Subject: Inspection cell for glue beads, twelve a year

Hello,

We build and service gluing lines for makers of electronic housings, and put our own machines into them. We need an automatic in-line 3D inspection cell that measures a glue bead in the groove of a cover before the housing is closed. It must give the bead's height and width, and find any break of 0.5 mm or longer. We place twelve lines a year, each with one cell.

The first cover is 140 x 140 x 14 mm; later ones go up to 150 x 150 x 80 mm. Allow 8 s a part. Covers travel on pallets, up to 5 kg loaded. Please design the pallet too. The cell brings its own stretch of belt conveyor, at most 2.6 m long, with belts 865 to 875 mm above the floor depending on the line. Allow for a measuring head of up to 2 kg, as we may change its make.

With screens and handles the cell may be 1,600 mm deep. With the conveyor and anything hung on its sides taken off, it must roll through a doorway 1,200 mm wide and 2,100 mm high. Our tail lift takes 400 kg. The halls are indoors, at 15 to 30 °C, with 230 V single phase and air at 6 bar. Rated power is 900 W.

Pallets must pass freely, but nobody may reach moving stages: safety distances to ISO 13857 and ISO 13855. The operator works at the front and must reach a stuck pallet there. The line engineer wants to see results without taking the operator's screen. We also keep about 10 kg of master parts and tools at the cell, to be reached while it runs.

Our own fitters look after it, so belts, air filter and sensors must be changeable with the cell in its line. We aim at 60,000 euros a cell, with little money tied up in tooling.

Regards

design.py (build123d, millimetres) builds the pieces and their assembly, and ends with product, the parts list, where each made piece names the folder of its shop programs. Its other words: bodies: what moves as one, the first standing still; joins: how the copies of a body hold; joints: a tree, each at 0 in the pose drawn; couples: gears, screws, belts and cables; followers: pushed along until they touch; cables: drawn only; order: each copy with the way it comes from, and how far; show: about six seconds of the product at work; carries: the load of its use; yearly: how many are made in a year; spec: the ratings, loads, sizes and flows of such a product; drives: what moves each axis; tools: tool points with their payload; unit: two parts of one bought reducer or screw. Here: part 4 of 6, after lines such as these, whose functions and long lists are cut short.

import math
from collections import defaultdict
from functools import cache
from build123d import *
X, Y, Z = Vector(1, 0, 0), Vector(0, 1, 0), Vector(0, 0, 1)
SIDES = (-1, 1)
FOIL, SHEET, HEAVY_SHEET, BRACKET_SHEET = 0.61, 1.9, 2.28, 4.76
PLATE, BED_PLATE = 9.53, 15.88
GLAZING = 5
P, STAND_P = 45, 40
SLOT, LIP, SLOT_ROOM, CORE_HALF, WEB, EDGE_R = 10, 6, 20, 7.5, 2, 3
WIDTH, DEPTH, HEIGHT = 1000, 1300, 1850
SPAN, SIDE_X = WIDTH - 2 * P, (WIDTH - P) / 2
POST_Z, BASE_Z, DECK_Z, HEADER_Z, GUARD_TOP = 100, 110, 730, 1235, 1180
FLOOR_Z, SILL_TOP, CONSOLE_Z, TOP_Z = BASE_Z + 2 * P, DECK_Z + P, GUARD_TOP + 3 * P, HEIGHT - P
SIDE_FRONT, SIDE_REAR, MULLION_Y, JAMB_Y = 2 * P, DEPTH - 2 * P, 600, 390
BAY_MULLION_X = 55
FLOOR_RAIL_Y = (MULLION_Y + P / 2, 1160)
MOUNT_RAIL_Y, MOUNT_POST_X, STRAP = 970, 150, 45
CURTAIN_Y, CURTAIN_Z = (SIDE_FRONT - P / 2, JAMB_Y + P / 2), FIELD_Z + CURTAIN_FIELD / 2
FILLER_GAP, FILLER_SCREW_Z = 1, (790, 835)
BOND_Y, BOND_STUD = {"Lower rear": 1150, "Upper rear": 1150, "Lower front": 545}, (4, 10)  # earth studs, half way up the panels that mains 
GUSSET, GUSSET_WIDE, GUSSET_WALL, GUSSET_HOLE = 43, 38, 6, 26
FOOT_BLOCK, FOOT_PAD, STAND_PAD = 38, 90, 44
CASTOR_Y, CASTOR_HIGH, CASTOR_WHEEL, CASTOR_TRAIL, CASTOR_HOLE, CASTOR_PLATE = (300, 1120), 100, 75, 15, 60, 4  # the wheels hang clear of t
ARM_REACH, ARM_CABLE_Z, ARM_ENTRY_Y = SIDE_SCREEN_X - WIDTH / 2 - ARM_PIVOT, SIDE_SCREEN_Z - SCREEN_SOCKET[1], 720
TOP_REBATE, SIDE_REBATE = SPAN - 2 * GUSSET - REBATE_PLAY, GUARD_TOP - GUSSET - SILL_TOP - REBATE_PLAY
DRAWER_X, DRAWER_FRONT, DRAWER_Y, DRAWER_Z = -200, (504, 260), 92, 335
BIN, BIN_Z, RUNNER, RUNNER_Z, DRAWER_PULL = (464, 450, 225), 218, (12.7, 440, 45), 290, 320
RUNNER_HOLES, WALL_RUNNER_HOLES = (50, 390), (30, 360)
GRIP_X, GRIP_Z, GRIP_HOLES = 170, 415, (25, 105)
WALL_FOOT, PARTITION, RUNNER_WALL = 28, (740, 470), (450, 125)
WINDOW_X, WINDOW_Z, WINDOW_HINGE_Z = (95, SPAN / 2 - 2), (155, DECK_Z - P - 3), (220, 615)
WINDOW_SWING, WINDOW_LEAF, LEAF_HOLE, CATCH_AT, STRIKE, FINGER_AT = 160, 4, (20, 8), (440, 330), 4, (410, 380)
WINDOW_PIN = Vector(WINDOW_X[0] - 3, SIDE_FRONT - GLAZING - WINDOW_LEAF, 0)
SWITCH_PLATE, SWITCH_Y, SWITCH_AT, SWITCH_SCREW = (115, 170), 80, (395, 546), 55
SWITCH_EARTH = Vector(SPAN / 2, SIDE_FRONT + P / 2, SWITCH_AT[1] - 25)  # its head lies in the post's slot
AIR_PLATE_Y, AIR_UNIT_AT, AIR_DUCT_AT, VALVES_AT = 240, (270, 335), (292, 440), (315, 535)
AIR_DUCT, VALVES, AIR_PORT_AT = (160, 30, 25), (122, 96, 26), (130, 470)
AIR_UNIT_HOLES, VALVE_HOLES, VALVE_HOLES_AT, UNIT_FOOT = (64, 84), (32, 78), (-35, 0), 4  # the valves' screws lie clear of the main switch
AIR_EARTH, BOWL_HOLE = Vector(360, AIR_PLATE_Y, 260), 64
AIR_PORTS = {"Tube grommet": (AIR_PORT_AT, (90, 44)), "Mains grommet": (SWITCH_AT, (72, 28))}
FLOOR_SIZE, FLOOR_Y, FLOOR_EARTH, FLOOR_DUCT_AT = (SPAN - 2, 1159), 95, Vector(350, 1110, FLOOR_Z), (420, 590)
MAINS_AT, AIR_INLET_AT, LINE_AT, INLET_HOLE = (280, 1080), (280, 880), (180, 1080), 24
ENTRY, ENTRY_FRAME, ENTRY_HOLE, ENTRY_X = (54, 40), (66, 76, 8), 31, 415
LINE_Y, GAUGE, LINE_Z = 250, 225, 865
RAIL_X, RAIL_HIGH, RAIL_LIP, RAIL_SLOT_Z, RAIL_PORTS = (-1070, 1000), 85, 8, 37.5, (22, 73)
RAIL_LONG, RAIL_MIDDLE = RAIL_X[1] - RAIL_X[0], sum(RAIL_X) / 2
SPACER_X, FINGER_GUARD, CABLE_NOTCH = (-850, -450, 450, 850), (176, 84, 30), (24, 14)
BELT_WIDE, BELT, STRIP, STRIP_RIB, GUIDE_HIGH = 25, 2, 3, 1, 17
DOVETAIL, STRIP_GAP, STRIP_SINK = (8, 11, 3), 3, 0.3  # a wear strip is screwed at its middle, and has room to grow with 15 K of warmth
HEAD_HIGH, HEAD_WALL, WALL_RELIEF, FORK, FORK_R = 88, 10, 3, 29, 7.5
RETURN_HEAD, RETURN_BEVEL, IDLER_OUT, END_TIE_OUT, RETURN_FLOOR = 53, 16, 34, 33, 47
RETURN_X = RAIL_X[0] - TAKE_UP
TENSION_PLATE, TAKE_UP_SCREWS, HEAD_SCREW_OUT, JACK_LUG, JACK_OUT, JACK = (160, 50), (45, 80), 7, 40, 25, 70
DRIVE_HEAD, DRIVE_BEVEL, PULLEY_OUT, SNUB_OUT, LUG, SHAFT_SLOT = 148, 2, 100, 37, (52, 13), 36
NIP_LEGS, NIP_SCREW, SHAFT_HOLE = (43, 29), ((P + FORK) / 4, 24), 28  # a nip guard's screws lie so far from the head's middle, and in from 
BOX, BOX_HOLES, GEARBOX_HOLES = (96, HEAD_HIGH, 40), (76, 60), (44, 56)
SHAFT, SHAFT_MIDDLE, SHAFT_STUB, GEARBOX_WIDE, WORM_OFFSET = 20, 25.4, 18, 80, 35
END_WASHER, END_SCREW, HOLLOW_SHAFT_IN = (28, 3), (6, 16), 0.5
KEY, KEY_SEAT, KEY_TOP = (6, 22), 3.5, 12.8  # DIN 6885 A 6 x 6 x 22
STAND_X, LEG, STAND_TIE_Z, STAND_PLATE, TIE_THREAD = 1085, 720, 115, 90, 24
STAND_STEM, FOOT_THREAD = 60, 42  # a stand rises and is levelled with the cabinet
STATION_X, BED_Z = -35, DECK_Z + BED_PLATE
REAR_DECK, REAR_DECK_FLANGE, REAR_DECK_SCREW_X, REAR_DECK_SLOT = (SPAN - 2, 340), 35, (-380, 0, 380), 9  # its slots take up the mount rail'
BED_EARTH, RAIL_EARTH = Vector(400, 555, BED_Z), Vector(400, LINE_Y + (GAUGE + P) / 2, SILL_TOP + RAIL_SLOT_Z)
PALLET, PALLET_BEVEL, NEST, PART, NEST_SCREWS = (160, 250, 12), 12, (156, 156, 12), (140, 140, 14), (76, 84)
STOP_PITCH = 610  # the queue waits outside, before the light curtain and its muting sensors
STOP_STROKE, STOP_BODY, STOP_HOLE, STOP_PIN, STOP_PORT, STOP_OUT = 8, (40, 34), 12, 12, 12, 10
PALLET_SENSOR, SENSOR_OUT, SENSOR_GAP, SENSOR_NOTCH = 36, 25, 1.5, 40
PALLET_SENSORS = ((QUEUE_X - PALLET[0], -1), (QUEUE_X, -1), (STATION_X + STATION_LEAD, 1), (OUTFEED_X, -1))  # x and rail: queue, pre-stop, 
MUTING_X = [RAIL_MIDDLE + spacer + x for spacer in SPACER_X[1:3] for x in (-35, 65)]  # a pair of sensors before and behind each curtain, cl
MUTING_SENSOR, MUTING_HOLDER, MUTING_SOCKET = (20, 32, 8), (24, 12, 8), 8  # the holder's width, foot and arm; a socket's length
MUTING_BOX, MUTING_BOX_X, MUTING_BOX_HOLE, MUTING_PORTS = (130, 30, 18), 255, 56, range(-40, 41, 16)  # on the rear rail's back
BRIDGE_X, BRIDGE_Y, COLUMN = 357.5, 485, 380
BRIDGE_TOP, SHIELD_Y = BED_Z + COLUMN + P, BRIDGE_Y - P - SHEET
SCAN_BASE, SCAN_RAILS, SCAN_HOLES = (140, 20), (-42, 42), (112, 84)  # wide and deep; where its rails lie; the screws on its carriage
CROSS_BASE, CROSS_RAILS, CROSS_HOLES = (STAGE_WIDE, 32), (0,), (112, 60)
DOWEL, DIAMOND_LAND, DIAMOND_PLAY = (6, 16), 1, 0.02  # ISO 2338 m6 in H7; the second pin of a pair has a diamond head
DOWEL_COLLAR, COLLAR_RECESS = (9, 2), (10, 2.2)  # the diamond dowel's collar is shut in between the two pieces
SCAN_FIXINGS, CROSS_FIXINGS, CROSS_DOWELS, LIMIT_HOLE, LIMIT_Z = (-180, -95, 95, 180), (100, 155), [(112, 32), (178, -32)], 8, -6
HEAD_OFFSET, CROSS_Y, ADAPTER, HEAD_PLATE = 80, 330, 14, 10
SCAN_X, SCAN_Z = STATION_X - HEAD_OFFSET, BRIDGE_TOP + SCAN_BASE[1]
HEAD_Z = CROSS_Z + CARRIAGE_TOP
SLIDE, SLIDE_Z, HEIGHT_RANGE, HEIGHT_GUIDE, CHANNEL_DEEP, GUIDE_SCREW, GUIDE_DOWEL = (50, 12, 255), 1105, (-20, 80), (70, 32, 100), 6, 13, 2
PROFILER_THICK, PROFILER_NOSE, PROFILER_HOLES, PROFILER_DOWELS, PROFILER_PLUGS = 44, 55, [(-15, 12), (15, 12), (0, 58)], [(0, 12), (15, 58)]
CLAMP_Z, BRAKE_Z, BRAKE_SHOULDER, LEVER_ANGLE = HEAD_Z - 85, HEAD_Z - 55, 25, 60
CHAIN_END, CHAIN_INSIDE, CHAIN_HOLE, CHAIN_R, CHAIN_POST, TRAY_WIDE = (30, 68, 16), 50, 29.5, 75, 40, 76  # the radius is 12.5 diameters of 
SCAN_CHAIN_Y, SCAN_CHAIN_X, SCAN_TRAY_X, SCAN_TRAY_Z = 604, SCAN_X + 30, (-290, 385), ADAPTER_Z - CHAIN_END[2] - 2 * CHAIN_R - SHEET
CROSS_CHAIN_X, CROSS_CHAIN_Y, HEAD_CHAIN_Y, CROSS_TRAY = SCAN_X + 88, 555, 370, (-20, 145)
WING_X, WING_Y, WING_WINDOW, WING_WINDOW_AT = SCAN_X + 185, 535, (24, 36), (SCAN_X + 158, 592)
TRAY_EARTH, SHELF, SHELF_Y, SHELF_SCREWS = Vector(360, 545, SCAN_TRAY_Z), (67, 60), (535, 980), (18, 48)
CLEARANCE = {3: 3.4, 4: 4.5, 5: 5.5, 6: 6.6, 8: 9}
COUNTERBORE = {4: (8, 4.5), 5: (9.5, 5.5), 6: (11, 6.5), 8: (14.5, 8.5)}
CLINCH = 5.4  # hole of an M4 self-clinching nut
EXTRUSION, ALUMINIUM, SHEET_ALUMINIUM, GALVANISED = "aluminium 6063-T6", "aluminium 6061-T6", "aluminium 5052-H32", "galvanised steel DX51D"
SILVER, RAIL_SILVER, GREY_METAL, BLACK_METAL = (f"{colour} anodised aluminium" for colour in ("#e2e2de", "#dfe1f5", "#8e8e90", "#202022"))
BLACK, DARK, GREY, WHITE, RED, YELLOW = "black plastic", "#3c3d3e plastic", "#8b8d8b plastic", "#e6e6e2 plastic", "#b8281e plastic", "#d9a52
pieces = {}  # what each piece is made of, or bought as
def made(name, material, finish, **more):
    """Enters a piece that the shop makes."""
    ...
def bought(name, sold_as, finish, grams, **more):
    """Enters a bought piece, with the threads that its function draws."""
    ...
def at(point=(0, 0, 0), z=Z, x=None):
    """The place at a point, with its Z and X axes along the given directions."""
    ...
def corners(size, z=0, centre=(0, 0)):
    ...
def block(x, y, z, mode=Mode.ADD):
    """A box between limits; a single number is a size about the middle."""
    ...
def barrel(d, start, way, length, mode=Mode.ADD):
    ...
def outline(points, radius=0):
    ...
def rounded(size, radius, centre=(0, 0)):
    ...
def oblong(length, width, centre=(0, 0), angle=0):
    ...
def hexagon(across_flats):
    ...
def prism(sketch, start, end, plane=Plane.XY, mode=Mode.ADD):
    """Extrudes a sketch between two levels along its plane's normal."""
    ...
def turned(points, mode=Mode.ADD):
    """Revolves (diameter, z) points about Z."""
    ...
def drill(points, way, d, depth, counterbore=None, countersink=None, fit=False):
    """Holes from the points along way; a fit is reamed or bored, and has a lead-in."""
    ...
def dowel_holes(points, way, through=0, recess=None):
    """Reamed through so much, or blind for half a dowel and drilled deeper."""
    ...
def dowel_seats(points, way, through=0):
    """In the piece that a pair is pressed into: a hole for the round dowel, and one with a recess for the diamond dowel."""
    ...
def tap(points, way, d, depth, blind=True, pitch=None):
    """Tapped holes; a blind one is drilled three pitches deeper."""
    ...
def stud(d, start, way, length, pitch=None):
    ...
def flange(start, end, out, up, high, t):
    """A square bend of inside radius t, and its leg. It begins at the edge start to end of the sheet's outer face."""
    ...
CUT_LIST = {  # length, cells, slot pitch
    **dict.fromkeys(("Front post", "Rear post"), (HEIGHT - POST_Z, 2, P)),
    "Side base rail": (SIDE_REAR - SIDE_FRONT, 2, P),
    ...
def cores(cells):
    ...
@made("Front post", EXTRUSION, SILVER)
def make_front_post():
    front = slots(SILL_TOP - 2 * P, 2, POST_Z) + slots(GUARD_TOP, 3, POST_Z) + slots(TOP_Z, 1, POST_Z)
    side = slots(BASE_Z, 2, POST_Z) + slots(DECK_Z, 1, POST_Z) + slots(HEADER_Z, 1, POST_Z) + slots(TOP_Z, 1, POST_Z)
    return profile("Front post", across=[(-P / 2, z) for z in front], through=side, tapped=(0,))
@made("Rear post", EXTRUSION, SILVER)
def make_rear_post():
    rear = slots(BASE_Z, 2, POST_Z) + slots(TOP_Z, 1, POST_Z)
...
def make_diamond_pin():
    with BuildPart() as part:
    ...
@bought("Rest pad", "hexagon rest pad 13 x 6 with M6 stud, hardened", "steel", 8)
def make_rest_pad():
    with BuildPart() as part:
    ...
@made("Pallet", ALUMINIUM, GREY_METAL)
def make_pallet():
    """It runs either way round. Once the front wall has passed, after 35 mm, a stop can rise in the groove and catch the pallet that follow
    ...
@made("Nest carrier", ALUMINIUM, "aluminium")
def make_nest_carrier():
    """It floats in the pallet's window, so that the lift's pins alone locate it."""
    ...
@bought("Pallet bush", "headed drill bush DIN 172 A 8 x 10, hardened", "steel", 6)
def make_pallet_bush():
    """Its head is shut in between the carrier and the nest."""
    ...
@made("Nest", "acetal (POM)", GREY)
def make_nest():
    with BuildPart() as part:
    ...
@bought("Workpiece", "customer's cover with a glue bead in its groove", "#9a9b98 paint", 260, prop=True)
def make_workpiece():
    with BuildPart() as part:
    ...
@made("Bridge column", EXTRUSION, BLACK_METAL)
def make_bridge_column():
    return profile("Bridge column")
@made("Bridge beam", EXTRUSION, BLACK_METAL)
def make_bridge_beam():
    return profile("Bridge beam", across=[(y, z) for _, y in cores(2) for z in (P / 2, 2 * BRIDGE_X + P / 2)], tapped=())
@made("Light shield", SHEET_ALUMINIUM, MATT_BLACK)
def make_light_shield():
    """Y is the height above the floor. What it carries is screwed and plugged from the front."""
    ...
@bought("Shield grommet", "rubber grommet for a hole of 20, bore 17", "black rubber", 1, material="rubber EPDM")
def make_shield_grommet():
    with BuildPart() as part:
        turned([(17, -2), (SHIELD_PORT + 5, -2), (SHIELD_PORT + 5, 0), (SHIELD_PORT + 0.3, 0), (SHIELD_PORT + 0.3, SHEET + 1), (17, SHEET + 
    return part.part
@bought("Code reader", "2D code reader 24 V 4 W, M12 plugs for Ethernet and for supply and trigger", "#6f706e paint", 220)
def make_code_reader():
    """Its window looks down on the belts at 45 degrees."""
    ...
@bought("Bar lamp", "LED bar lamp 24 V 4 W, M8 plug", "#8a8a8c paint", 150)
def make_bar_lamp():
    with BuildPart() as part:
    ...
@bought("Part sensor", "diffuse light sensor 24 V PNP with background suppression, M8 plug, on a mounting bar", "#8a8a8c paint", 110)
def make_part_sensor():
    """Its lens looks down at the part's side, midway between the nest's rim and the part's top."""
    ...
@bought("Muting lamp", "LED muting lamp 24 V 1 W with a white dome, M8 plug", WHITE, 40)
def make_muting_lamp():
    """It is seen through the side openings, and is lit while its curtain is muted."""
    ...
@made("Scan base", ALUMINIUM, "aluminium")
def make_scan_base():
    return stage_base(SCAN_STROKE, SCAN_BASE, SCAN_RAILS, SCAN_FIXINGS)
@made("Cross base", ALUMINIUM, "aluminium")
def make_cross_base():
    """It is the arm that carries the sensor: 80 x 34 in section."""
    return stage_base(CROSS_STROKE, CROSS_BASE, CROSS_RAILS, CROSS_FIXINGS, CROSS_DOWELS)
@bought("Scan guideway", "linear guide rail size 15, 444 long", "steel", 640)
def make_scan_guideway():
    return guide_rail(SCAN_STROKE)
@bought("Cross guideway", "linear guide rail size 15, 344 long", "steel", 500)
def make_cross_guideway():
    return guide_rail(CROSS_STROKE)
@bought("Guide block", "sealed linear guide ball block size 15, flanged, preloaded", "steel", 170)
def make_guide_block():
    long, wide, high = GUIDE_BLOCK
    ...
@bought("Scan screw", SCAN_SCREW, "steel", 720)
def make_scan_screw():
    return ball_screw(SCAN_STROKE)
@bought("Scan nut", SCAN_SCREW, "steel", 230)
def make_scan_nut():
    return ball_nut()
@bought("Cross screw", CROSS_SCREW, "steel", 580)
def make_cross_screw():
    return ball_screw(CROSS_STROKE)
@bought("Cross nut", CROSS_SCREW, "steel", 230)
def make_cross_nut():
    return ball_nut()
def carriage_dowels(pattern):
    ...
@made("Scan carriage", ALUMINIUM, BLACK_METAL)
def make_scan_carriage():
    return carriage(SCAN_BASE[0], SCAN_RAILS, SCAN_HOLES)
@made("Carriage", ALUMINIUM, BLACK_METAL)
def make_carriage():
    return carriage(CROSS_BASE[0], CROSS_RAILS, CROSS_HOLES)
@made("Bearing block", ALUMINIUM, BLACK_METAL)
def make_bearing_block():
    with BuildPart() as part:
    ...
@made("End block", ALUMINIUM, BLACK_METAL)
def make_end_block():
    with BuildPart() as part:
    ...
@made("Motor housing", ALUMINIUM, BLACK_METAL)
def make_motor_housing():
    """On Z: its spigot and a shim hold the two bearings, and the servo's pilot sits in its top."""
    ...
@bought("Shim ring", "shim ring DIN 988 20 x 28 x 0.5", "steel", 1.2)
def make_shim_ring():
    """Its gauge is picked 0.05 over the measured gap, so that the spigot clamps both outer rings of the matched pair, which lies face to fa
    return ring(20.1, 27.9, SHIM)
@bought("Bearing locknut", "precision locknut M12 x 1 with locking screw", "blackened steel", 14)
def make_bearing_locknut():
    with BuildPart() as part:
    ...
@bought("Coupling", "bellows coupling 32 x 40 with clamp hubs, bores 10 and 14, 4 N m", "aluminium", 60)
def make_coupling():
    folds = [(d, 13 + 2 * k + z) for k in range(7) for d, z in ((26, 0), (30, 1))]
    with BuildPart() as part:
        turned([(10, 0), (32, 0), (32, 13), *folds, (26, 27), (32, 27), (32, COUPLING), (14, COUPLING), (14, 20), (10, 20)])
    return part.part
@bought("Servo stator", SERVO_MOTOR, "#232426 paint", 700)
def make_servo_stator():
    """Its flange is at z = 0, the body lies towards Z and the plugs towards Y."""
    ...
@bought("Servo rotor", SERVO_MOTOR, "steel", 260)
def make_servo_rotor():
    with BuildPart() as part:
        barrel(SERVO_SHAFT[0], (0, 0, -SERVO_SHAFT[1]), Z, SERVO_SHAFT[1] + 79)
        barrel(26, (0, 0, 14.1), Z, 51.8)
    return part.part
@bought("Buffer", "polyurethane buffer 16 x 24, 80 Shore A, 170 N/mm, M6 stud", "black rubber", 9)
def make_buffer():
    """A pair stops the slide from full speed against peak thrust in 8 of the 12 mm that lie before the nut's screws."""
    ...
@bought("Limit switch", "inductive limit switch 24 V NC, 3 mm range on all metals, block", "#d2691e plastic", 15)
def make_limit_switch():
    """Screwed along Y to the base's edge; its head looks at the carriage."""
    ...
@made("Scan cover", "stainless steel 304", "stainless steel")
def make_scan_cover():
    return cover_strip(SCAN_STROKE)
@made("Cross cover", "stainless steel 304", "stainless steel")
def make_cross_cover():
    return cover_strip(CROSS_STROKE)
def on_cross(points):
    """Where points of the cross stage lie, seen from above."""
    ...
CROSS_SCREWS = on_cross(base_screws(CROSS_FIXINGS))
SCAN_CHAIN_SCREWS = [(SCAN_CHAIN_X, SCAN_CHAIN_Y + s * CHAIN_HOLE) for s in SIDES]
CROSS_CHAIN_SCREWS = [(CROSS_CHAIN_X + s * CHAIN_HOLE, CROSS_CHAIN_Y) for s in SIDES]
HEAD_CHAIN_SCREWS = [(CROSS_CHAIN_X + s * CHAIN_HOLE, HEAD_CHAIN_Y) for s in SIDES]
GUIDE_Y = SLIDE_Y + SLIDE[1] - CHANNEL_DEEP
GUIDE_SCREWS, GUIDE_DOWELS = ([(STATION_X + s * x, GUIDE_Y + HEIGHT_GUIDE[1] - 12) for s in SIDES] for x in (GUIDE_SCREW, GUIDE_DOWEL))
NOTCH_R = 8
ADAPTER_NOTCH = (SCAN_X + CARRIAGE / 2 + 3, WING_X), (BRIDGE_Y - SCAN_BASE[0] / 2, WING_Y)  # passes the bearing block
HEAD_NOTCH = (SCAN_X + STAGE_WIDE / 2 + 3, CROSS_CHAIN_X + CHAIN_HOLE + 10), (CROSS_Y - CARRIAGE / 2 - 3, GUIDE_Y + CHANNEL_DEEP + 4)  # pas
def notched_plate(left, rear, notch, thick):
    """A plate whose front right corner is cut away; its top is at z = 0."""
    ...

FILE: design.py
@made("Stage adapter", ALUMINIUM, BLACK_METAL)
def make_stage_adapter():
    """Two pairs of dowels, each a round and a diamond one, hold the cross stage square to the scan stage. The profiler's leads rise through its window, and are tied there."""
    with BuildPart() as part:
        notched_plate(2 * SCAN_X - ADAPTER_NOTCH[0][0], SCAN_CHAIN_Y + TRAY_WIDE / 2, ADAPTER_NOTCH, ADAPTER)
        prism(rounded(WING_WINDOW, NOTCH_R, WING_WINDOW_AT), -ADAPTER, 0, mode=Mode.SUBTRACT)
        drill(corners(SCAN_HOLES, 0, (SCAN_X, BRIDGE_Y)), -Z, CLEARANCE[5], ADAPTER)
        dowel_holes([(SCAN_X + p.X, BRIDGE_Y + p.Y) for p in carriage_dowels(SCAN_HOLES)], -Z, ADAPTER)
        dowel_seats(on_cross(CROSS_DOWELS), -Z, ADAPTER)
        tap(CROSS_SCREWS, -Z, 6, ADAPTER, blind=False)
        tap(SCAN_CHAIN_SCREWS + CROSS_CHAIN_SCREWS, -Z, 4, ADAPTER, blind=False)
    return part.part


@made("Head plate", ALUMINIUM, BLACK_METAL)
def make_head_plate():
    with BuildPart() as part:
        notched_plate(2 * SCAN_X - HEAD_NOTCH[0][0], 2 * CROSS_Y - HEAD_NOTCH[1][0], HEAD_NOTCH, HEAD_PLATE)
        drill(on_cross(corners(CROSS_HOLES)), -Z, CLEARANCE[5], HEAD_PLATE)
        drill(GUIDE_SCREWS, -Z, CLEARANCE[6], HEAD_PLATE)
        dowel_holes(on_cross(carriage_dowels(CROSS_HOLES)) + GUIDE_DOWELS, -Z, HEAD_PLATE)
        tap(HEAD_CHAIN_SCREWS, -Z, 4, HEAD_PLATE, blind=False)
    return part.part


@made("Height guide", ALUMINIUM, BLACK_METAL)
def make_height_guide():
    """Its top is at z = 0 and its channel opens at y = 0."""
    wide, thick, high = HEIGHT_GUIDE
    with BuildPart() as part:
        block(wide, (0, thick), (-high, 0))
        block(SLIDE[0] + SLIDE_PLAY, (0, CHANNEL_DEEP), (-high, 0), Mode.SUBTRACT)
        tap([(0, CHANNEL_DEEP, CLAMP_Z - HEAD_Z)], Y, 8, thick - CHANNEL_DEEP, blind=False)
        tap([(0, CHANNEL_DEEP, BRAKE_Z - HEAD_Z)], Y, 6, 13)
        tap([(x - STATION_X, y - GUIDE_Y, 0) for x, y in GUIDE_SCREWS], -Z, 6, 14)
        dowel_seats([(x - STATION_X, y - GUIDE_Y, 0) for x, y in GUIDE_DOWELS], -Z)
    return part.part


SLIDE_PLAY = 0.1
SLIDE_SLOT = (HEIGHT_RANGE[1] - HEIGHT_RANGE[0] + BRAKE_Z - CLAMP_Z + 8, 8.4)
SLIDE_SLOT_AT = (CLAMP_Z + BRAKE_Z) / 2 - SLIDE_Z - sum(HEIGHT_RANGE) / 2


@made("Height slide", ALUMINIUM, BLACK_METAL)
def make_height_slide():
    """Y is up, and the profiler lies on z = 0."""
    wide, thick, long = SLIDE
    with BuildPart() as part:
        prism(rounded((wide, long), 4, (0, long / 2)), -thick, 0)
        prism(oblong(*SLIDE_SLOT, (0, SLIDE_SLOT_AT), 90), -thick, 0, mode=Mode.SUBTRACT)
        tap(PROFILER_HOLES, -Z, 5, thick, blind=False)
        dowel_seats(PROFILER_DOWELS, -Z, thick)
    return part.part


@bought("Brake screw", "shoulder screw ISO 7379 8 x 25, M6", "blackened steel", 17)
def make_brake_screw():
    """Its shoulder seats on z = 0."""
    with BuildPart() as part:
        turned([(0, 0), (7.98, 0), (7.98, BRAKE_SHOULDER), (13, BRAKE_SHOULDER), (13, BRAKE_SHOULDER + 5.5), (0, BRAKE_SHOULDER + 5.5)])
        stud(6, (0, 0, 0), -Z, 11)
        prism(hexagon(4), BRAKE_SHOULDER + 2, BRAKE_SHOULDER + 5.5, mode=Mode.SUBTRACT)
    return part.part


@bought("Brake spring", "compression spring 1.6 x 12, free length 18, 17 N/mm", "steel", 3, material="spring steel")
def make_brake_spring():
    """Fitted 11.4 long, it presses the slide into its guide with 110 N. That holds 44 N with the lever eased; sensor and slide weigh 14 N."""
    return ring(8.8, 12, BRAKE_SHOULDER - SLIDE[1] - WASHER[8])


@bought("Clamping lever", "adjustable clamping lever with screw M8 x 30", "#d2691e plastic", 70)
def make_clamping_lever():
    with BuildPart() as part:
        turned([(0, 0), (20, 0), (20, 3), (16, 5), (18, 30), (0, 30)])
        prism(outline([(0, 18), (66, 28), (66, 36), (0, 30)]), -6, 6, Plane.XZ)
        stud(8, (0, 0, 0), -Z, 30)
    return part.part


PROFILER = "blue laser line profiler 24 V 10 W, line 90 at 150 stand-off, 1280 points, 2 kHz, Ethernet, encoder input A/B, laser-enable input apart from its supply"


@bought("Profiler", PROFILER, "#b4b5b3 paint", 900)
def make_profiler():
    """Y is up; the laser shines down the nose, and the camera looks back at its line."""
    with BuildPart() as part:
        prism(outline([(-24, 72), (-24, -PROFILER_NOSE), (20, -PROFILER_NOSE), (20, 2), (40, 2), (62, 18), (106, 2), (106, 72)], 3), 0, PROFILER_THICK)
        block(14, (-PROFILER_NOSE, 1 - PROFILER_NOSE), (6, PROFILER_THICK - 6), Mode.SUBTRACT)
        barrel(26, (84, 10, PROFILER_THICK / 2), Vector(16, 44).normalized(), 1, Mode.SUBTRACT)
        for x in PROFILER_PLUGS:
            barrel(15, (x, 72, PROFILER_THICK / 2), Y, 14)
        drill(PROFILER_HOLES, Z, CLEARANCE[5], PROFILER_THICK)
        dowel_holes(PROFILER_DOWELS, Z)
    return part.part


@bought("Chain end", "end link of an energy chain 50 x 10, radius 75, with strain relief", BLACK, 18)
def make_chain_end():
    """The cables pass along X."""
    long, wide, high = CHAIN_END
    with BuildPart() as part:
        block(long, wide, (0, high))
        block(long, CHAIN_INSIDE, (3, high - 3), Mode.SUBTRACT)
        drill([(0, s * CHAIN_HOLE) for s in SIDES], Z, CLEARANCE[4], high)
    return part.part


@bought("Chain post", "hexagon spacer M4 x 40, male and female", "zinc steel", 12)
def make_chain_post():
    with BuildPart() as part:
        prism(hexagon(8), 0, CHAIN_POST)
        stud(4, (0, 0, 0), -Z, 8)
        tap([(0, 0, CHAIN_POST)], -Z, 4, 12)
    return part.part


SCAN_TRAY_SCREWS = [SCAN_TRAY_X[0] + 30, sum(SCAN_TRAY_X) / 2, SCAN_TRAY_X[1] - 30]


@made("Scan tray", GALVANISED, "zinc steel")
def make_scan_tray():
    """A shelf for the chain and the cables that feed it, on the beam's rear face at y = 0."""
    (x0, x1), wide = SCAN_TRAY_X, SCAN_CHAIN_Y + TRAY_WIDE / 2 + 4 - BRIDGE_Y - P
    with BuildPart() as part:
        block((x0, x1), (2 * SHEET, wide), (0, SHEET))
        flange((x0, 2 * SHEET, 0), (x1, 2 * SHEET, 0), -Y, Z, BRIDGE_TOP - SCAN_TRAY_Z - 8, SHEET)
        drill([(x, 0, BRIDGE_TOP - P / 2 - SCAN_TRAY_Z) for x in SCAN_TRAY_SCREWS], Y, CLEARANCE[5], SHEET)
        drill([(SCAN_CHAIN_X, SCAN_CHAIN_Y + s * CHAIN_HOLE - BRIDGE_Y - P) for s in SIDES], Z, CLINCH, SHEET)
        drill([(TRAY_EARTH.X, TRAY_EARTH.Y - BRIDGE_Y - P)], Z, CLEARANCE[4], SHEET)
    return part.part


@made("Cable shelf", GALVANISED, "zinc steel")
def make_cable_shelf():
    """A channel from the switch room to the scan tray, on the right mullion at x = 0."""
    (wide, high), (front, rear), t = SHELF, SHELF_Y, SHEET
    lip = SCAN_CHAIN_Y + TRAY_WIDE
    with BuildPart() as part:
        block((2 * t - wide, -2 * t), SHELF_Y, (0, t))
        block((-wide, 4 * t - wide), (front, lip), (0, t), Mode.SUBTRACT)
        flange((-2 * t, front, 0), (-2 * t, rear, 0), X, Z, high, t)
        flange((2 * t - wide, lip, 0), (2 * t - wide, rear, 0), -X, Z, 20, t)
        drill([(0, MULLION_Y + P / 2, z) for z in SHELF_SCREWS], -X, CLEARANCE[5], t)
    return part.part


@made("Cross tray", GALVANISED, "zinc steel")
def make_cross_tray():
    """A channel along Y, with the chain's fixed end at the origin."""
    (y0, y1), half = CROSS_TRAY, TRAY_WIDE / 2
    with BuildPart() as part:
        block(TRAY_WIDE, (y0, y1), (0, SHEET))
        for s in SIDES:
            flange((s * half, y0, 0), (s * half, y1, 0), X * s, Z, 16, SHEET)
        drill([(s * CHAIN_HOLE, 0) for s in SIDES], Z, CLEARANCE[4], SHEET)
    return part.part


@made("Rear deck", GALVANISED, "zinc steel")
def make_rear_deck():
    """A fixed guard that shuts the stages off from the open drawer bay. It lies under the mount rail at z = 0, with its flange on the base plate's rear rail at y = 0.."""
    (wide, deep), t = REAR_DECK, SHEET
    with BuildPart() as part:
        block(wide, (2 * t, deep), (-t, 0))
        flange((-wide / 2, 2 * t, 0), (wide / 2, 2 * t, 0), -Y, -Z, REAR_DECK_FLANGE, t)
        for x in REAR_DECK_SCREW_X:
            prism(oblong(REAR_DECK_SLOT, CLEARANCE[5], (x, MOUNT_RAIL_Y - MULLION_Y - P), 90), -t, 0, mode=Mode.SUBTRACT)
        drill([(x, 0, -P / 2) for x in REAR_DECK_SCREW_X], Y, CLEARANCE[5], t)
    return part.part


# Assembly: each bench records where the copies lie, and the steps that bring them there

places, bodies, joins, groups = defaultdict(list), defaultdict(list, frame=[]), [], []
SCREW_LENGTHS = (6, 8, 10, 12, 16, 20, 25, 30, 35, 40, 45, 50, 55, 60)


def longest_screw(room):
    return max(n for n in SCREW_LENGTHS if n <= room)

class Bench:
    def __init__(self, name="", base=Location(), body="frame"):
        groups.append(name)
        self.name, self.base, self.body, self.steps = f"{name} {groups.count(name)}", base, body, []

    def aside(self, name, body=None):
        """A bench for a group that is built first and fitted whole."""
        return Bench(name, self.base, body or self.body)

    def point(self, point):
        return (self.base * Location(Vector(point))).position

    def way(self, way):
        return [round(v, 6) for v in self.point(way) - self.base.position]

    def add(self, piece, place, body=None):
        places[piece].append(self.base * place)
        copy = f"{piece}-{len(places[piece])}"
        bodies[body or self.body].append(copy)
        return copy

    def step(self, copies, way=None, travel=60, **more):
        self.steps.append({"put": copies, **({"from": self.way(way), "travel": travel} if way else {}), **more})
        return copies

    def put(self, piece, place, way=None, travel=60, body=None, **more):
        return self.step([self.add(piece, place, body)], way, travel, **more)[0]

    def unit(self, parts, place, way=None, travel=60):
        """The parts of a bought unit, each a piece or (piece, body)."""
        return self.step([self.add(part, place) if isinstance(part, str) else self.add(part[0], place, part[1]) for part in parts], way, travel)

    def fit(self, group, way=None, travel=60, **more):
        self.steps.append({"group": group.name, "steps": group.steps})
        self.step([f"@{group.name}"], way, travel, **more)

    def screws(self, kind, d, length, seats, way, body=None, then=None, sunk=0):
        """Screws whose heads bear at the seats, sunk below the face, and point along way; then is the rest of their way out."""
        piece = f"{kind} screw M{d}x{length}"
        pieces[piece] = {"bought": f"{SCREW_STANDARDS[kind]} M{d}x{length}", "finish": "zinc steel"}
        copies = [self.add(piece, at(seat, way), body) for seat in seats]
        return self.step(copies, path=[self.way(way * (length + sunk + 2)), self.way(then)]) if then else self.step(copies, way, length + 2)

    def nuts(self, d, seats, way, travel=20):
        pieces[f"Nut M{d}"] = {"bought": f"ISO4032 M{d}", "finish": "zinc steel"}
        return self.step([self.add(f"Nut M{d}", at(seat, way)) for seat in seats], way, travel)

    def washers(self, piece, seats, way, body=None):
        return self.step([self.add(piece, at(seat, way), body) for seat in seats], way, 12)

    def clinch_nuts(self, sheet, seats, way):
        press(*((nut, sheet) for nut in self.step([self.add("Clinch nut", at(seat, way)) for seat in seats], way, 6)))

    def dowels(self, piece, points, way, body=None):
        """Each is pressed half into the piece, whose face looks along way."""
        copies = [self.add("Dowel", at(Vector(point) - way * DOWEL[1] / 2, way), body) for point in points]
        press(*((dowel, piece) for dowel in self.step(copies, way, DOWEL[1])))

    def dowel_pair(self, piece, points, way, body=None):
        """A round dowel, and a diamond one whose lands lie across the line between the two."""
        first, second = map(Vector, points)
        self.dowels(piece, [first], way, body)
        press((self.put("Diamond dowel", at(second - way * COLLAR_RECESS[1], way, (second - first).normalized()), way, DOWEL[1], body), piece))

    def earth_terminal(self, point, way, along, slot=None):
        """Its clamp looks along; the slot runs that way too, unless another is given."""
        self.hammer_nuts(5, [point], way, slot or along)
        self.put("Earth terminal", at(point, way, along), way, 20)
        self.slot_screws(5, [point], way, 3)

    def cable_entry(self, point, way):
        self.put("Cable entry", at(point, way, Z.cross(way)), way, 20)
        self.screws("Button", 4, 12, [point + way * ENTRY_FRAME[2] + Z * s * ENTRY_HOLE for s in SIDES], way)

    def earth_stud(self, point, inward, thick):
        """A screw from the sheet's outer face at point; inside, a toothed washer cuts through the paint."""
        self.screws("Button", 4, 10, [point], -inward)
        self.washers("Toothed washer", [point + inward * thick], inward)
        self.nuts(4, [point + inward * (thick + WASHER[4])], inward)

    def hammer_nuts(self, d, points, way, along, travel=14):
        """Each goes in through the slot that runs along there, and is turned across it."""
        for point in points:
            self.put(f"Hammer nut M{d}", at(point, way, along), way, travel, turn={"at": list(self.point(point)), "axis": self.way(way), "angle": 90})

    def slot_screws(self, d, points, way, grip, kind="Button", **way_out):
        """The longest screws that clamp grip to the hammer nuts and clear the slot's floor."""
        length = longest_screw(grip + P / 2 - CORE_HALF - 0.6)
        return self.screws(kind, d, length, [Vector(point) + way * grip for point in points], way, **way_out)

    def bearing(self, number, place, way, turning, fixed, travel=40):
        """turning and fixed are the bodies of the inner and the outer ring."""
        kind = BEARING_KINDS.get(number, f"BEARING {number}")
        for side in ("Inner", "Outer"):
            pieces[f"{side} ring {number}"] = {"bought": kind, "finish": "steel"}
        return self.unit([(f"Inner ring {number}", turning), (f"Outer ring {number}", fixed)], place, way, travel)

    def member(self, piece, start, along, across, way=None, travel=60, ends=(0, 1)):
        """A profile with a connector screw in each core; their heads slide into the slots of the members that it meets, and are tightened through the key holes."""
        (length, cells, _), place, group = CUT_LIST[piece], at(start, along, across), self.aside(piece.lower())
        group.put(piece, place)
        for end in ends:
            seats = [(place * Location((x, y, end * (length + 2 * LIP) - LIP))).position for x, y in cores(cells)]
            group.step([group.add("Connector screw", at(seat, along * (2 * end - 1))) for seat in seats], along * (2 * end - 1), 22)
        self.fit(group, way, travel)

    def gusset(self, corner, a, b, slotted=(True, True), lengths=(20, 20), sideways=None):
        """Its legs lie along a and b from the corner. Between two rebates it comes in sideways, and its screws aslant."""
        points = [Vector(corner) + way * GUSSET_HOLE for way in (a, b)]
        for point, way, along, slot in zip(points, (b, a), (a, b), slotted):
            if slot:
                self.hammer_nuts(8, [point], way, along)
        self.put("Gusset", at(corner, b, a), sideways or (a + b).normalized(), 40)
        for point, way, along, length in zip(points, (b, a), (a, b), lengths):
            self.screws("Button", 8, length, [point + way * GUSSET_WALL], way, then=(a + b if sideways else along) * 20)


def press(*pairs):
    joins.extend([a, b, "press"] for a, b in pairs)


def cross_rail(bench, piece, y, z, way=None, travel=60):
    bench.member(piece, (-SPAN / 2, y, z), X, Y, way, travel)


def build_sides(shop):
    """The floor rails, and on each side the members and panels between the posts. No panel covers a key hole before its screw is tight."""
    shop.member("Side base rail", (-SIDE_X, SIDE_FRONT, BASE_Z + P), Y, X)
    for y in FLOOR_RAIL_Y:
        cross_rail(shop, "Cross rail", y, FLOOR_Z - P / 2, Y, SIDE_REAR - y + P)
    shop.member("Side base rail", (SIDE_X, SIDE_FRONT, BASE_Z + P), Y, X, -Y, DEPTH)
    for s, piece in zip(SIDES, ("Left mullion", "Right mullion")):
        shop.member(piece, (s * SIDE_X, MULLION_Y + P / 2, FLOOR_Z), Z, X, -Y, MULLION_Y)
    cross_rail(shop, "Cross rail", MULLION_Y + P / 2, DECK_Z - P / 2, Z, HEIGHT - DECK_Z + P)
    for s in SIDES:

        def panel(name, way, entry=False):
            front, rear, bottom, top = OPENINGS[name]
            place, group = at((s * (SIDE_X - SHEET / 2), (front + rear) / 2, (bottom + top) / 2), X * s), shop.aside("panel")
            sheet = group.put("Entry panel" if entry else f"{name} panel", place)
            if entry:
                group.clinch_nuts(sheet, [(SIDE_X - SHEET / 2, ARM_ENTRY_Y, ARM_CABLE_Z + k * ENTRY_HOLE) for k in SIDES], -X)
            if name in BOND_Y:
                point, inward = bond(name, s)[0], X * -s
                press((group.put("Clinch stud", at(point - inward * SHEET, inward), -inward, 12), sheet))
                group.washers("Toothed washer", [point], inward)
                group.nuts(4, [point + inward * WASHER[4]], inward)
            group.put(f"{name} gasket", place, in_place="wound")  # a strip that is pushed on round the edge
            shop.fit(group, way, MULLION_Y)

        x = s * SIDE_X
        shop.member("Sill", (x, SIDE_FRONT, DECK_Z + P / 2), Y, X, Z, HEIGHT - DECK_Z)
        panel("Narrow", -Y)
        shop.member("Lintel", (x, SIDE_FRONT, HEADER_Z + P / 2), Y, X, Z, HEIGHT - HEADER_Z)
        shop.member("Jamb", (x, JAMB_Y + P / 2, SILL_TOP), Z, X, -Y, JAMB_Y)
        panel("Lower front", -Y)
        if s < 0:
            panel("Upper front", -Y)
        panel("Lower rear", Y)
        shop.member("Waist rail", (x, MULLION_Y + P, DECK_Z + P / 2), Y, X, Z, ends=(1,))
        panel("Upper rear", Y, entry=s > 0)
        shop.member("Side top rail", (x, SIDE_FRONT, TOP_Z + P / 2), Y, X, -Y, DEPTH)


def build_posts(shop):
    """The frame of the lower bays, the frame of the mounting plate, and the posts with their feet."""
    y, bay = SIDE_FRONT + P / 2, shop.aside("bay frame")
    cross_rail(bay, "Bay base rail", y, BASE_Z + P)
    bay.member("Bay mullion", (BAY_MULLION_X + P / 2, y, FLOOR_Z), Z, X, X, SPAN / 2)
    cross_rail(bay, "Bay top rail", y, DECK_Z - P / 2, X, SPAN)
    for s in SIDES:
        bay.member("Bay post", (s * SIDE_X, y, FLOOR_Z), Z, X, Z, DECK_Z)
    shop.fit(bay, -Y, 2 * P)
    mount = shop.aside("mount frame")
    cross_rail(mount, "Mount rail", MOUNT_RAIL_Y, DECK_Z + P / 2)
    for s in SIDES:
        mount.member("Mount post", (s * MOUNT_POST_X, MOUNT_RAIL_Y, SILL_TOP), Z, X, X * s, SPAN / 2)
    cross_rail(mount, "Mount rail", MOUNT_RAIL_Y, TOP_Z + P / 2, X, SPAN)
    shop.fit(mount, Y, DEPTH - MOUNT_RAIL_Y)
    for s in SIDES:
        for piece, y, across in (("Front post", P, X), ("Rear post", DEPTH - P, -X)):
            foot, under = Vector(s * SIDE_X, y, 0), POST_Z - FOOT_BLOCK
            shop.put(piece, at(foot + Z * POST_Z, Z, across), Z, HEIGHT)
            shop.put("Foot block", at(foot + Z * under), -Z)
            shop.screws("Cap", 8, 45, [foot + (x, y, under + COUNTERBORE[8][1]) for x, y in cores(2)], -Z)
            group = shop.aside("foot")
            group.unit(["Foot pad", "Foot stem"], at(foot))
            group.nuts(12, [foot + Z * (under - NUTS[12][1])], Z, 50)
            shop.fit(group, -Z)
        for y in CASTOR_Y:
            points = [(s * SIDE_X, y + k * CASTOR_HOLE, BASE_Z) for k in SIDES]
            shop.hammer_nuts(8, points, -Z, Y)
            shop.unit(["Castor fork", "Castor wheel"], at((s * SIDE_X, y, BASE_Z - CASTOR_HIGH)), -Z)
            shop.slot_screws(8, points, -Z, CASTOR_PLATE)


def build_drawer(bench):
    drawer = bench.aside("drawer", "drawer")
    drawer.put("Bin", at((DRAWER_X, BIN_Y + BIN[1] / 2, BIN_Z)))
    drawer.put("Drawer front", at((DRAWER_X, BIN_Y, DRAWER_Z), -Y), -Y)
    for s in SIDES:
        x, wall = DRAWER_X + s * GRIP_X, DRAWER_X + s * BIN[0] / 2
        drawer.put("Drawer grip", at((x + GRIP_THICK / 2, DRAWER_Y, GRIP_Z), -X, -Y), -Y)
        corner, seats = drawer.aside("bin corner"), [Vector(wall, BIN_Y + SHEET + WALL_SCREW, CORNER_Z + k * CORNER_HOLE) for k in SIDES]
        corner.clinch_nuts(corner.put("Bin corner", at((wall - s * SHEET, BIN_Y + SHEET, CORNER_Z), Y, X * s)), [seat - X * s * 2 * SHEET for seat in seats], X * -s)
        drawer.fit(corner, Z, 150)
        drawer.screws("Button", 4, 8, seats, X * s)
        drawer.screws("Button", 5, 16, [(x, BIN_Y + 2 * SHEET, GRIP_Z - down) for down in GRIP_HOLES], Y)
        drawer.unit([("Outer runner", "frame"), "Inner runner"], at((wall, BIN_Y, RUNNER_Z), Z * s, X * s), X * s)
        drawer.screws("Button", 4, 8, [(wall - s * SHEET, BIN_Y + y, RUNNER_Z) for y in RUNNER_HOLES], X * -s)
    bench.fit(drawer, -Y, 2 * BIN[1])
    for s in SIDES:
        bench.screws("Button", 4, 6, [(DRAWER_X + s * (WALL_X + SHEET), WALL_Y + y, RUNNER_Z) for y in WALL_RUNNER_HOLES], X * s)


def build_floor(shop):
    """The floor goes in from the rear with the drawer, the air plate and a duct on it."""
    floor, (partition, wall, plate) = shop.aside("floor"), floor_fixings()
    floor.clinch_nuts(floor.put("Floor", at(Z * FLOOR_Z)), [(*p, FLOOR_Z) for p in floor_nuts()], -Z)
    for piece, x, feet in (("Partition", DRAWER_X + WALL_X, partition), ("Runner wall", DRAWER_X - WALL_X - SHEET, wall)):
        floor.put(piece, at((x, WALL_Y, FLOOR_TOP)), Z)
        floor.screws("Button", 4, 8, [(*p, FLOOR_TOP + SHEET) for p in feet], Z)
    build_drawer(floor)
    air, (unit, duct, valves) = floor.aside("air plate"), air_fixings()
    sheet = air.put("Air plate", at((0, AIR_PLATE_Y + SHEET, FLOOR_TOP)))
    air.clinch_nuts(sheet, [(x, AIR_PLATE_Y + SHEET, z) for x, z in unit + duct + valves], Y)
    air.clinch_nuts(sheet, [(AIR_PLATE_X[0] + SHEET, AIR_SCREW_Y, z) for z in AIR_SIDE_Z], X)
    for piece, ((x, z), _) in AIR_PORTS.items():
        press((air.put(piece, at((x, AIR_PLATE_Y + SHEET, z), -Y), Y, 10), sheet))
    air.earth_stud(AIR_EARTH, Y, SHEET)
    air.put("Short duct", at((AIR_DUCT_AT[0], AIR_PLATE_Y, AIR_DUCT_AT[1]), -Y), -Y)
    air.screws("Button", 4, 8, [(x, AIR_PLATE_Y - 2, z) for x, z in duct], -Y)
    floor.fit(air, Z, PARTITION[1])
    floor.screws("Button", 4, 8, [(*p, FLOOR_TOP + SHEET) for p in plate], Z)
    floor.screws("Button", 4, 8, [(DRAWER_X + WALL_X, AIR_SCREW_Y, z) for z in AIR_SIDE_Z], -X)
    floor.put("Long duct", at((*FLOOR_DUCT_AT, FLOOR_TOP), Z, Y), Z)
    floor.screws("Button", 4, 8, [(*p, FLOOR_TOP + 2) for p in FLOOR_DUCT_SCREWS], Z)
    floor.earth_stud(FLOOR_EARTH, Z, SHEET)
    points = [(*p, FLOOR_Z) for p in FLOOR_SCREWS]
    shop.hammer_nuts(5, points, Z, X)
    shop.fit(floor, path=[[0, 0, 6], [0, DEPTH, 0]])
    shop.slot_screws(5, points[:2], Z, SHEET)
    shop.slot_screws(5, points[2:], Z, SHEET, then=Y * P)
    floor_inlet(shop, "Air inlet", *AIR_INLET_AT)
    for s in SIDES:
        shop.earth_terminal(bond("Lower front", s)[1], X * -s, -Y, Z)


def floor_inlet(shop, piece, x, y):
    shop.put(piece, at((x, y, FLOOR_TOP)), Z)
    shop.screws("Button", 4, 8, [(x, y + s * INLET_HOLE, FLOOR_TOP + 3) for s in SIDES], Z, then=X * -P)


def build_switch_bay(shop):
    x, z = SWITCH_AT
    points = [(SPAN / 2, SIDE_FRONT + P / 2, z + s * SWITCH_SCREW) for s in SIDES]
    shop.hammer_nuts(5, points, -X, Z)
    plate = shop.aside("switch plate")
    plate.put("Switch plate", at((SPAN / 2, SWITCH_Y, z), Y))
    plate.earth_stud(SWITCH_EARTH, -X, HEAVY_SHEET)
    shop.fit(plate, path=[[-4, 0, 0], [0, -200, 0]])
    shop.slot_screws(5, points, -X, HEAVY_SHEET, then=X * -SWITCH_PLATE[0])
    shop.unit(["Switch escutcheon", "Switch knob"], at((x, SWITCH_Y, z), -Y), -Y)
    shop.put("Main switch", at((x, SWITCH_Y + HEAVY_SHEET, z), Y), path=[[0, 20, 0], [-SWITCH_PLATE[0], 0, 0]])
    point = Vector(SPAN / 2, SIDE_FRONT + P / 2, CATCH_AT[1])
    shop.hammer_nuts(5, [point], -X, Z)
    shop.put("Window catch", at(point, -X, Z), -X, 20)
    shop.slot_screws(5, [point], -X, 5, then=Y * -2 * P, sunk=20)
    unit, _, valves = air_fixings()  # both come and go through the window, with their screws on its side
    shop.unit(["Air unit", "Air valve knob", "Air silencer", "Air gauge"], at((AIR_UNIT_AT[0], AIR_PLATE_Y, AIR_UNIT_AT[1]), -Y), -Y, AIR_PLATE_Y)
    shop.put("Valve manifold", at((VALVES_AT[0], AIR_PLATE_Y, VALVES_AT[1]), -Y), path=[[0, -10, 0], [-VALVES[0] / 2, 0, 0], [0, -AIR_PLATE_Y, 0]])
    shop.screws("Button", 4, 8, [(x, AIR_PLATE_Y - UNIT_FOOT, z) for x, z in unit + valves], -Y)
    window, face = shop.aside("window", "window"), SIDE_FRONT - GLAZING
    window.put("Window", at(Y * SIDE_FRONT, -Y))
    for z in WINDOW_HINGE_Z:
        window.unit([("Mullion leaf", "frame"), "Pane leaf"], at(WINDOW_PIN + Z * z, -Y), -Y)
    window.screws("Button", 4, 10, [(x, SIDE_FRONT, z) for x, z in WINDOW_LEAF_SCREWS], Y)
    window.put("Catch plate", at((CATCH_AT[0], SIDE_FRONT, CATCH_AT[1]), Y), Y)
    window.screws("Button", 5, 8, [(CATCH_AT[0], face, CATCH_AT[1])], -Y)
    points = [(BAY_MULLION_X + P / 2, SIDE_FRONT, z) for z in WINDOW_HINGE_Z]
    shop.hammer_nuts(5, points, -Y, Z)
    shop.fit(window, -Y, 200)
    shop.slot_screws(5, points, -Y, WINDOW_LEAF)


def build_bridge(shop):
    """The base plate is lowered in with the bridge on it."""
    bridge = shop.aside("bridge")
    bridge.put("Base plate", at(Z * BED_Z))
    for s in SIDES:
        bridge.member("Bridge column", (s * BRIDGE_X, BRIDGE_Y, BED_Z), Z, X, Z, ends=(1,))
    bridge.screws("Button", 8, 30, [(*p, DECK_Z) for p in column_cores()], -Z)
    bridge.put("Bridge beam", at((-BRIDGE_X - P / 2, BRIDGE_Y, BRIDGE_TOP - P / 2), X, Z), X, 2 * (BRIDGE_X + P))
    for s in SIDES:
        bridge.gusset((s * BRIDGE_X, BRIDGE_Y + P, BED_Z), Y, Z, slotted=(False, True))
    points = [(*p, DECK_Z) for p in BED_SCREWS]
    shop.hammer_nuts(8, points, Z, X)
    shop.fit(bridge, Z, HEIGHT - DECK_Z + P)
    shop.slot_screws(8, points, Z, BED_PLATE)
    shop.washers("Toothed washer", [BED_EARTH], Z)
    shop.screws("Button", 4, 10, [BED_EARTH + Z * WASHER[4]], Z)
    for s in SIDES:
        corner = Vector(s * SPAN / 2, MULLION_Y + P / 2, DECK_Z + P / 2)
        points = [corner + Y * STRAP, corner + Z * STRAP]
        for point, along in zip(points, (Y, Z)):
            shop.hammer_nuts(8, [point], X * -s, along)
        shop.put("Rail strap", at(points[0], X * -s, -Y if s > 0 else Z), X * -s, 20)
        shop.slot_screws(8, points, X * -s, SHEET)


def build_front(shop):
    """The beams and rails between the front posts, and the rebate behind the guard, which slides into their slots."""
    cross_rail(shop, "Front beam", P / 2, SILL_TOP - P, Z, HEIGHT - SILL_TOP + 3 * P)
    for s in SIDES:
        shop.put("Side rebate", at((s * SPAN / 2, P / 2, SILL_TOP + SIDE_REBATE * (s < 0)), Z * s, Y), Z, HEIGHT - SILL_TOP + P)
    header = shop.aside("header")
    cross_rail(header, "Front beam", P / 2, GUARD_TOP + P)
    header.put("Top rebate", at((TOP_REBATE / 2, P / 2, GUARD_TOP), -X, Y), X, SPAN)
    shop.fit(header, Z, HEIGHT - GUARD_TOP + P)
    for piece, z in (("Cross rail", CONSOLE_Z - P / 2), ("Front top rail", TOP_Z + P / 2)):
        cross_rail(shop, piece, P / 2, z, Z, HEIGHT - z + 2 * P)
    for z, sideways in ((SILL_TOP - 2 * P, None), (GUARD_TOP, -Y)):
        for s in SIDES:
            shop.gusset((s * SPAN / 2, P / 2, z), X * -s, -Z, sideways=sideways)


def roller(bench, centre, side, name):
    """A roller on two bearings, whose sleeve a bolt clamps between the head's cheeks."""
    group, wide = bench.aside("roller"), BEARINGS["6001"][3]
    shell = group.put("Roller", at(centre, Y), body=name)
    near = group.bearing("6001", at(centre + Y * ROLLER_SHOULDER, Y), Y, "frame", name)
    sleeve = group.put("Roller sleeve", at(centre, Y), -Y)
    far = group.bearing("6001", at(centre - Y * (ROLLER_SHOULDER + wide), Y), -Y, "frame", name)
    press(*((ring, seat) for pair in (near, far) for ring, seat in zip(pair, (sleeve, shell))))
    bench.fit(group, Z, HEAD_HIGH)
    for s in SIDES:
        bench.washers("Washer M6", [centre + Y * s * P / 2], Y * s)
    bench.screws("Button", 6, 60, [centre + Y * side * (P / 2 + WASHER[6])], Y * side)
    bench.put("Lock nut M6", at(centre - Y * side * (P / 2 + WASHER[6]), Y * -side), Y * -side, 20)
    return shell


def build_take_up(line, slot_z):
    """Both return heads and their tie slide on two plates. With the plates' screws eased, a jack screw in each tensions and tracks its belt."""
    end, t, half = line.aside("return end"), BRACKET_SHEET, (GAUGE - P) / 2
    end.put("End tie", at((RETURN_X - END_TIE_OUT, LINE_Y - half + t, slot_z), Y, X))
    for side, name in zip(SIDES, ("front", "rear")):
        y, face, head = LINE_Y + side * GAUGE / 2, Vector(RETURN_X, LINE_Y + side * half, slot_z), end.aside("return head")
        head.put("Return head", at((RETURN_X, y, SILL_TOP), Z, -X))
        head.put("Tension plate", at(face, Y * -side, X), Y * -side)
        head.screws("Button", 6, 16, [face + (-HEAD_SCREW_OUT, -side * t, 0)], Y * -side)
        roller(head, Vector(IDLER_AT[0], y, IDLER_AT[1]), side, f"{name} idler")
        end.fit(head, Y * side)
        end.screws("Button", 8, 70, [face + (-END_TIE_OUT, side * P, 0)], Y * side)
    clamps = {side: [Vector(RETURN_X + x, LINE_Y + side * half, slot_z) for x in TAKE_UP_SCREWS] for side in SIDES}
    for side in SIDES:
        line.hammer_nuts(8, clamps[side], Y * -side, X)
    line.fit(end, -X, TENSION_PLATE[0] + 10)
    for side in SIDES:
        line.slot_screws(8, clamps[side], Y * -side, t)
        y, jack = LINE_Y + side * (half - JACK_OUT), line.aside("jack screw")
        jack.put("Jack screw", at((RAIL_MIDDLE + SPACER_X[0] - CORE_HALF - JACK, y, slot_z), -X))
        jack.nuts(8, [(RETURN_X + TENSION_PLATE[0] - t - NUTS[8][1], y, slot_z)], X, JACK)
        line.fit(jack, -X, 40)


def build_conveyor(shop):
    """It is built whole, and passed through the side openings."""
    line, slot_z, inner = shop.aside("conveyor"), SILL_TOP + RAIL_SLOT_Z, LINE_Y - (GAUGE - P) / 2

    def rail(side, way):
        start, group = Vector(RAIL_X[side < 0], LINE_Y + side * GAUGE / 2, SILL_TOP), line.aside("rail")
        group.put("Conveyor rail", at(start, X * side, Y * side))
        group.put("Wear strip", at(start + Z * RAIL_HIGH + X * side * STRIP_GAP, X * side, Y * side), X, RAIL_LONG)
        group.screws("Countersunk", 4, 12, [(RAIL_MIDDLE, start.Y, SILL_TOP + RAIL_HIGH + STRIP - STRIP_SINK)], Z)
        line.fit(group, way, RAIL_LONG)

    rail(-1, None)
    for x in SPACER_X[1::-1] + SPACER_X[2:]:
        line.member("Rail spacer", (RAIL_MIDDLE + x, inner, slot_z), Y, X, X if x > 0 else -X, RAIL_LONG / 2)
    for name, x in (("main stop", STATION_X), ("pre-stop", STATION_X - STOP_PITCH)):
        centre = Vector(x + (PALLET[0] + STOP_PIN) / 2, inner, slot_z)
        points = [centre + X * s * STOP_HOLE for s in SIDES]
        line.hammer_nuts(6, points, Y, X)
        line.unit(["Stop cylinder", ("Stop plunger", name)], at(centre), Y)
        line.slot_screws(6, points, Y, STOP_BODY[1], "Cap")
    rail(1, X)
    for x, side in PALLET_SENSORS:
        point, way = (x, LINE_Y + side * (LINE_Y - inner), slot_z), Y * -side
        line.hammer_nuts(6, [point], way, X)
        line.put("Pallet sensor", at(point, Z, X * -side), way)
        line.slot_screws(6, [point], way, PALLET_SENSOR, "Cap")
    for x in SPACER_X[1:3]:
        face = Vector(RAIL_MIDDLE + x + STAND_P / 2, LINE_Y, slot_z)
        points = [face + Y * s * FINGER_GUARD[0] / 4 for s in SIDES]
        line.hammer_nuts(5, points, X, Y)
        line.put("Finger guard", at(face, X), X, 20)
        line.screws("Button", 5, 12, [point + X * SHEET for point in points], X, then=X * FINGER_GUARD[2])
    for x in MUTING_X:
        for side in SIDES:
            point, way = (x, LINE_Y + side * (LINE_Y - inner), slot_z), Y * -side
            line.hammer_nuts(6, [point], way, X)
            line.put("Muting sensor", at(point, Z, X * -side), path=[line.way(way * 4), line.way(Z * RAIL_HIGH)])
            line.slot_screws(6, [point], way, MUTING_HOLDER[1], "Cap")
    build_take_up(line, slot_z)
    for side, name in zip(SIDES, ("front", "rear")):
        y = LINE_Y + side * GAUGE / 2
        line.put("Drive head", at((RAIL_X[1], y, SILL_TOP)), X)
        line.screws("Button", 8, 25, [(RAIL_X[1] + HEAD_WALL, y, SILL_TOP + z) for z in RAIL_PORTS], X)
        roller(line, Vector(SNUB_AT[0], y, SNUB_AT[1]), side, f"{name} snub")

    centre, drive = Vector(PULLEY_AT[0], LINE_Y, PULLEY_AT[1]), line.aside("drive shaft", "drive shaft")
    shaft = drive.put("Drive shaft", at(centre, Y, Z))
    drive.put("Shaft sleeve", at(centre - Y * SHAFT_SLEEVE / 2, Y), -Y, GAUGE + P)
    for side in SIDES:
        drive.put("Cheek plate", at(centre + Y * side * (GAUGE - P) / 2, Y * -side, X * side), Y * side, 200, "frame")
        drive.put("Key", at(centre + Y * side * GAUGE / 2 + Z * (SHAFT / 2 - KEY_SEAT), Y, Z), Z, 20)
        drive.put("Drive pulley", at(centre + Y * side * GAUGE / 2, Y * side, Z), Y * side, 200)
    line.fit(drive, X, 120)
    for side, piece in zip(SIDES, ("Bearing box", "Gearbox seat")):
        face, box = centre + Y * side * (GAUGE + P) / 2, line.aside("bearing box")
        seat = box.put(piece, at(face, Y * side, X * -side))
        rings = box.bearing("2204", at(face, Y * side), Y * -side, "drive shaft", "frame")
        press((rings[0], shaft))
        for x, z in BUSH_PLACES if side > 0 else []:
            press((box.unit(["Torque bush", "Torque bush sleeve"], at(face + (x, BOX[2], z), Y), Y, 20)[0], seat))
        line.fit(box, Y * side, 140)
        line.screws("Cap", 6, 40, [face + (c.X, side * (BOX[2] - 7.5), c.Y) for c in corners(BOX_HOLES, 0, BOX_CENTRE)], Y * side)
        line.screws("Button", 6, 8, [face + (c.X, -side * (P + SHEET), c.Y) for c in corners(BOX_HOLES, 0, BOX_CENTRE)], Y * -side)
    line.put("Shaft spacer", at(centre + Y * SPACER_START, Y), Y, 120, "drive shaft")
    line.put("Key", at(centre + Y * KEYS[2][0] + Z * (SHAFT_STUB / 2 - KEY_SEAT), Y, Z), Z, 20, "drive shaft")
    face = centre + Y * GEARBOX_FACE
    line.step([line.add("Gearbox", at(face)), line.add("Gearbox shaft", at(face), "drive shaft"), line.add("Conveyor motor", at(face + (-WORM_OFFSET, GEARBOX_WIDE / 2, 0)))], Y, 100)
    line.washers("End washer", [face + Y * GEARBOX_WIDE], Y, "drive shaft")
    line.screws("Button", *END_SCREW, [face + Y * (GEARBOX_WIDE + END_WASHER[1])], Y, "drive shaft")
    line.screws("Cap", 6, 80, [face + (x, GEARBOX_WIDE - 12, z) for x, z in BUSH_PLACES], Y)
    for side in SIDES:
        y = LINE_Y + side * GAUGE / 2
        line.put("Belt", at(Y * y), in_place="threaded")  # drawn through the rail, spliced slack, then tensioned by the jack screws
        face = Vector(RAIL_X[1] + DRIVE_HEAD + SHEET, y, SILL_TOP + BOX_Z)
        line.put("Nip guard", at(face, -X, -Y), Y * side, 200)  # past the bearing box and the gearbox, with no room beyond the head
        line.screws("Button", 4, 8, [(RAIL_X[1] + DRIVE_HEAD - NIP_SCREW[1], y + s * NIP_SCREW[0], SILL_TOP - SHEET) for s in SIDES], -Z)
    shop.fit(line, X, RAIL_LONG)

    for side in SIDES:
        back = Vector(STATION_X, LINE_Y + side * (GAUGE + P) / 2, BED_Z)
        points = [Vector(x, back.Y, slot_z) for x, _ in bracket_feet(side)]
        shop.hammer_nuts(8, points, Y * side, X)
        shop.put("Station bracket", at(back, Z, X * side), Z, 150)
        shop.screws("Button", 8, 20, [(*p, BED_Z + BRACKET_SHEET) for p in bracket_feet(side)], Z)
        shop.slot_screws(8, points, Y * side, BRACKET_SHEET)
    shop.earth_terminal(RAIL_EARTH, Y, -X)
    for s in SIDES:
        centre = Vector(s * MUTING_BOX_X, LINE_Y + (GAUGE + P) / 2, slot_z)
        points = [centre + X * k * MUTING_BOX_HOLE for k in SIDES]
        shop.hammer_nuts(5, points, Y, X)
        shop.put("Muting box", at(centre, Y), Y, 20)
        shop.slot_screws(5, points, Y, MUTING_BOX[2], "Cap")
    for s in SIDES:
        points, inward = [(s * SPAN / 2, CURTAIN_Y[0], z) for z in FILLER_SCREW_Z], X * -s
        shop.hammer_nuts(5, points, inward, Z, 50)
        shop.put("Filler plate", at(X * (s * (SPAN - SHEET) / 2 - SHEET / 2), X), path=[shop.way(way) for way in (inward * 80, Z * 180, -Y * 150)])
        shop.slot_screws(5, points, inward, SHEET, then=inward * 30)


def build_stands(shop):
    for end in SIDES:
        stand = Bench("stand", at((end * STAND_X, LINE_Y, 0), Z, X * -end))
        top, inside = SILL_TOP - PLATE, (GAUGE - STAND_P) / 2
        stand.put("Stand leg", at((0, -GAUGE / 2, top - LEG)))
        stand.member("Stand tie", (0, -inside, STAND_TIE_Z), Y, X, -Z, 120)
        stand.put("Stand leg", at((0, GAUGE / 2, top - LEG)), Z, 120)
        stand.put("Stand plate", at(Z * SILL_TOP), Z)
        stand.screws("Countersunk", 8, 25, [(0, s * GAUGE / 2, SILL_TOP) for s in SIDES], Z)
        for s in SIDES:
            stand.gusset((0, s * inside, top), Y * -s, -Z, slotted=(False, True), lengths=(16, 16))
            stand.gusset((0, s * inside, STAND_TIE_Z - STAND_P / 2), Y * -s, -Z, lengths=(16, 16))
            foot = stand.aside("stand foot")
            foot.put("Stand foot", at((0, s * GAUGE / 2, 0)))
            foot.nuts(8, [(0, s * GAUGE / 2, top - LEG - NUTS[8][1])], Z, STAND_STEM)
            stand.fit(foot, -Z, FOOT_THREAD)
        if end < 0:
            shop.hammer_nuts(8, [(-STAND_SCREW, LINE_Y + s * GAUGE / 2, SILL_TOP) for s in SIDES], -Z, X)
        shop.fit(stand, -Z)
        for s in SIDES:
            shop.gusset((end * (STAND_X - STAND_P / 2), LINE_Y + s * GAUGE / 2, top), X * -end, -Z, slotted=(False, True), lengths=(30 if end < 0 else 25, 16))
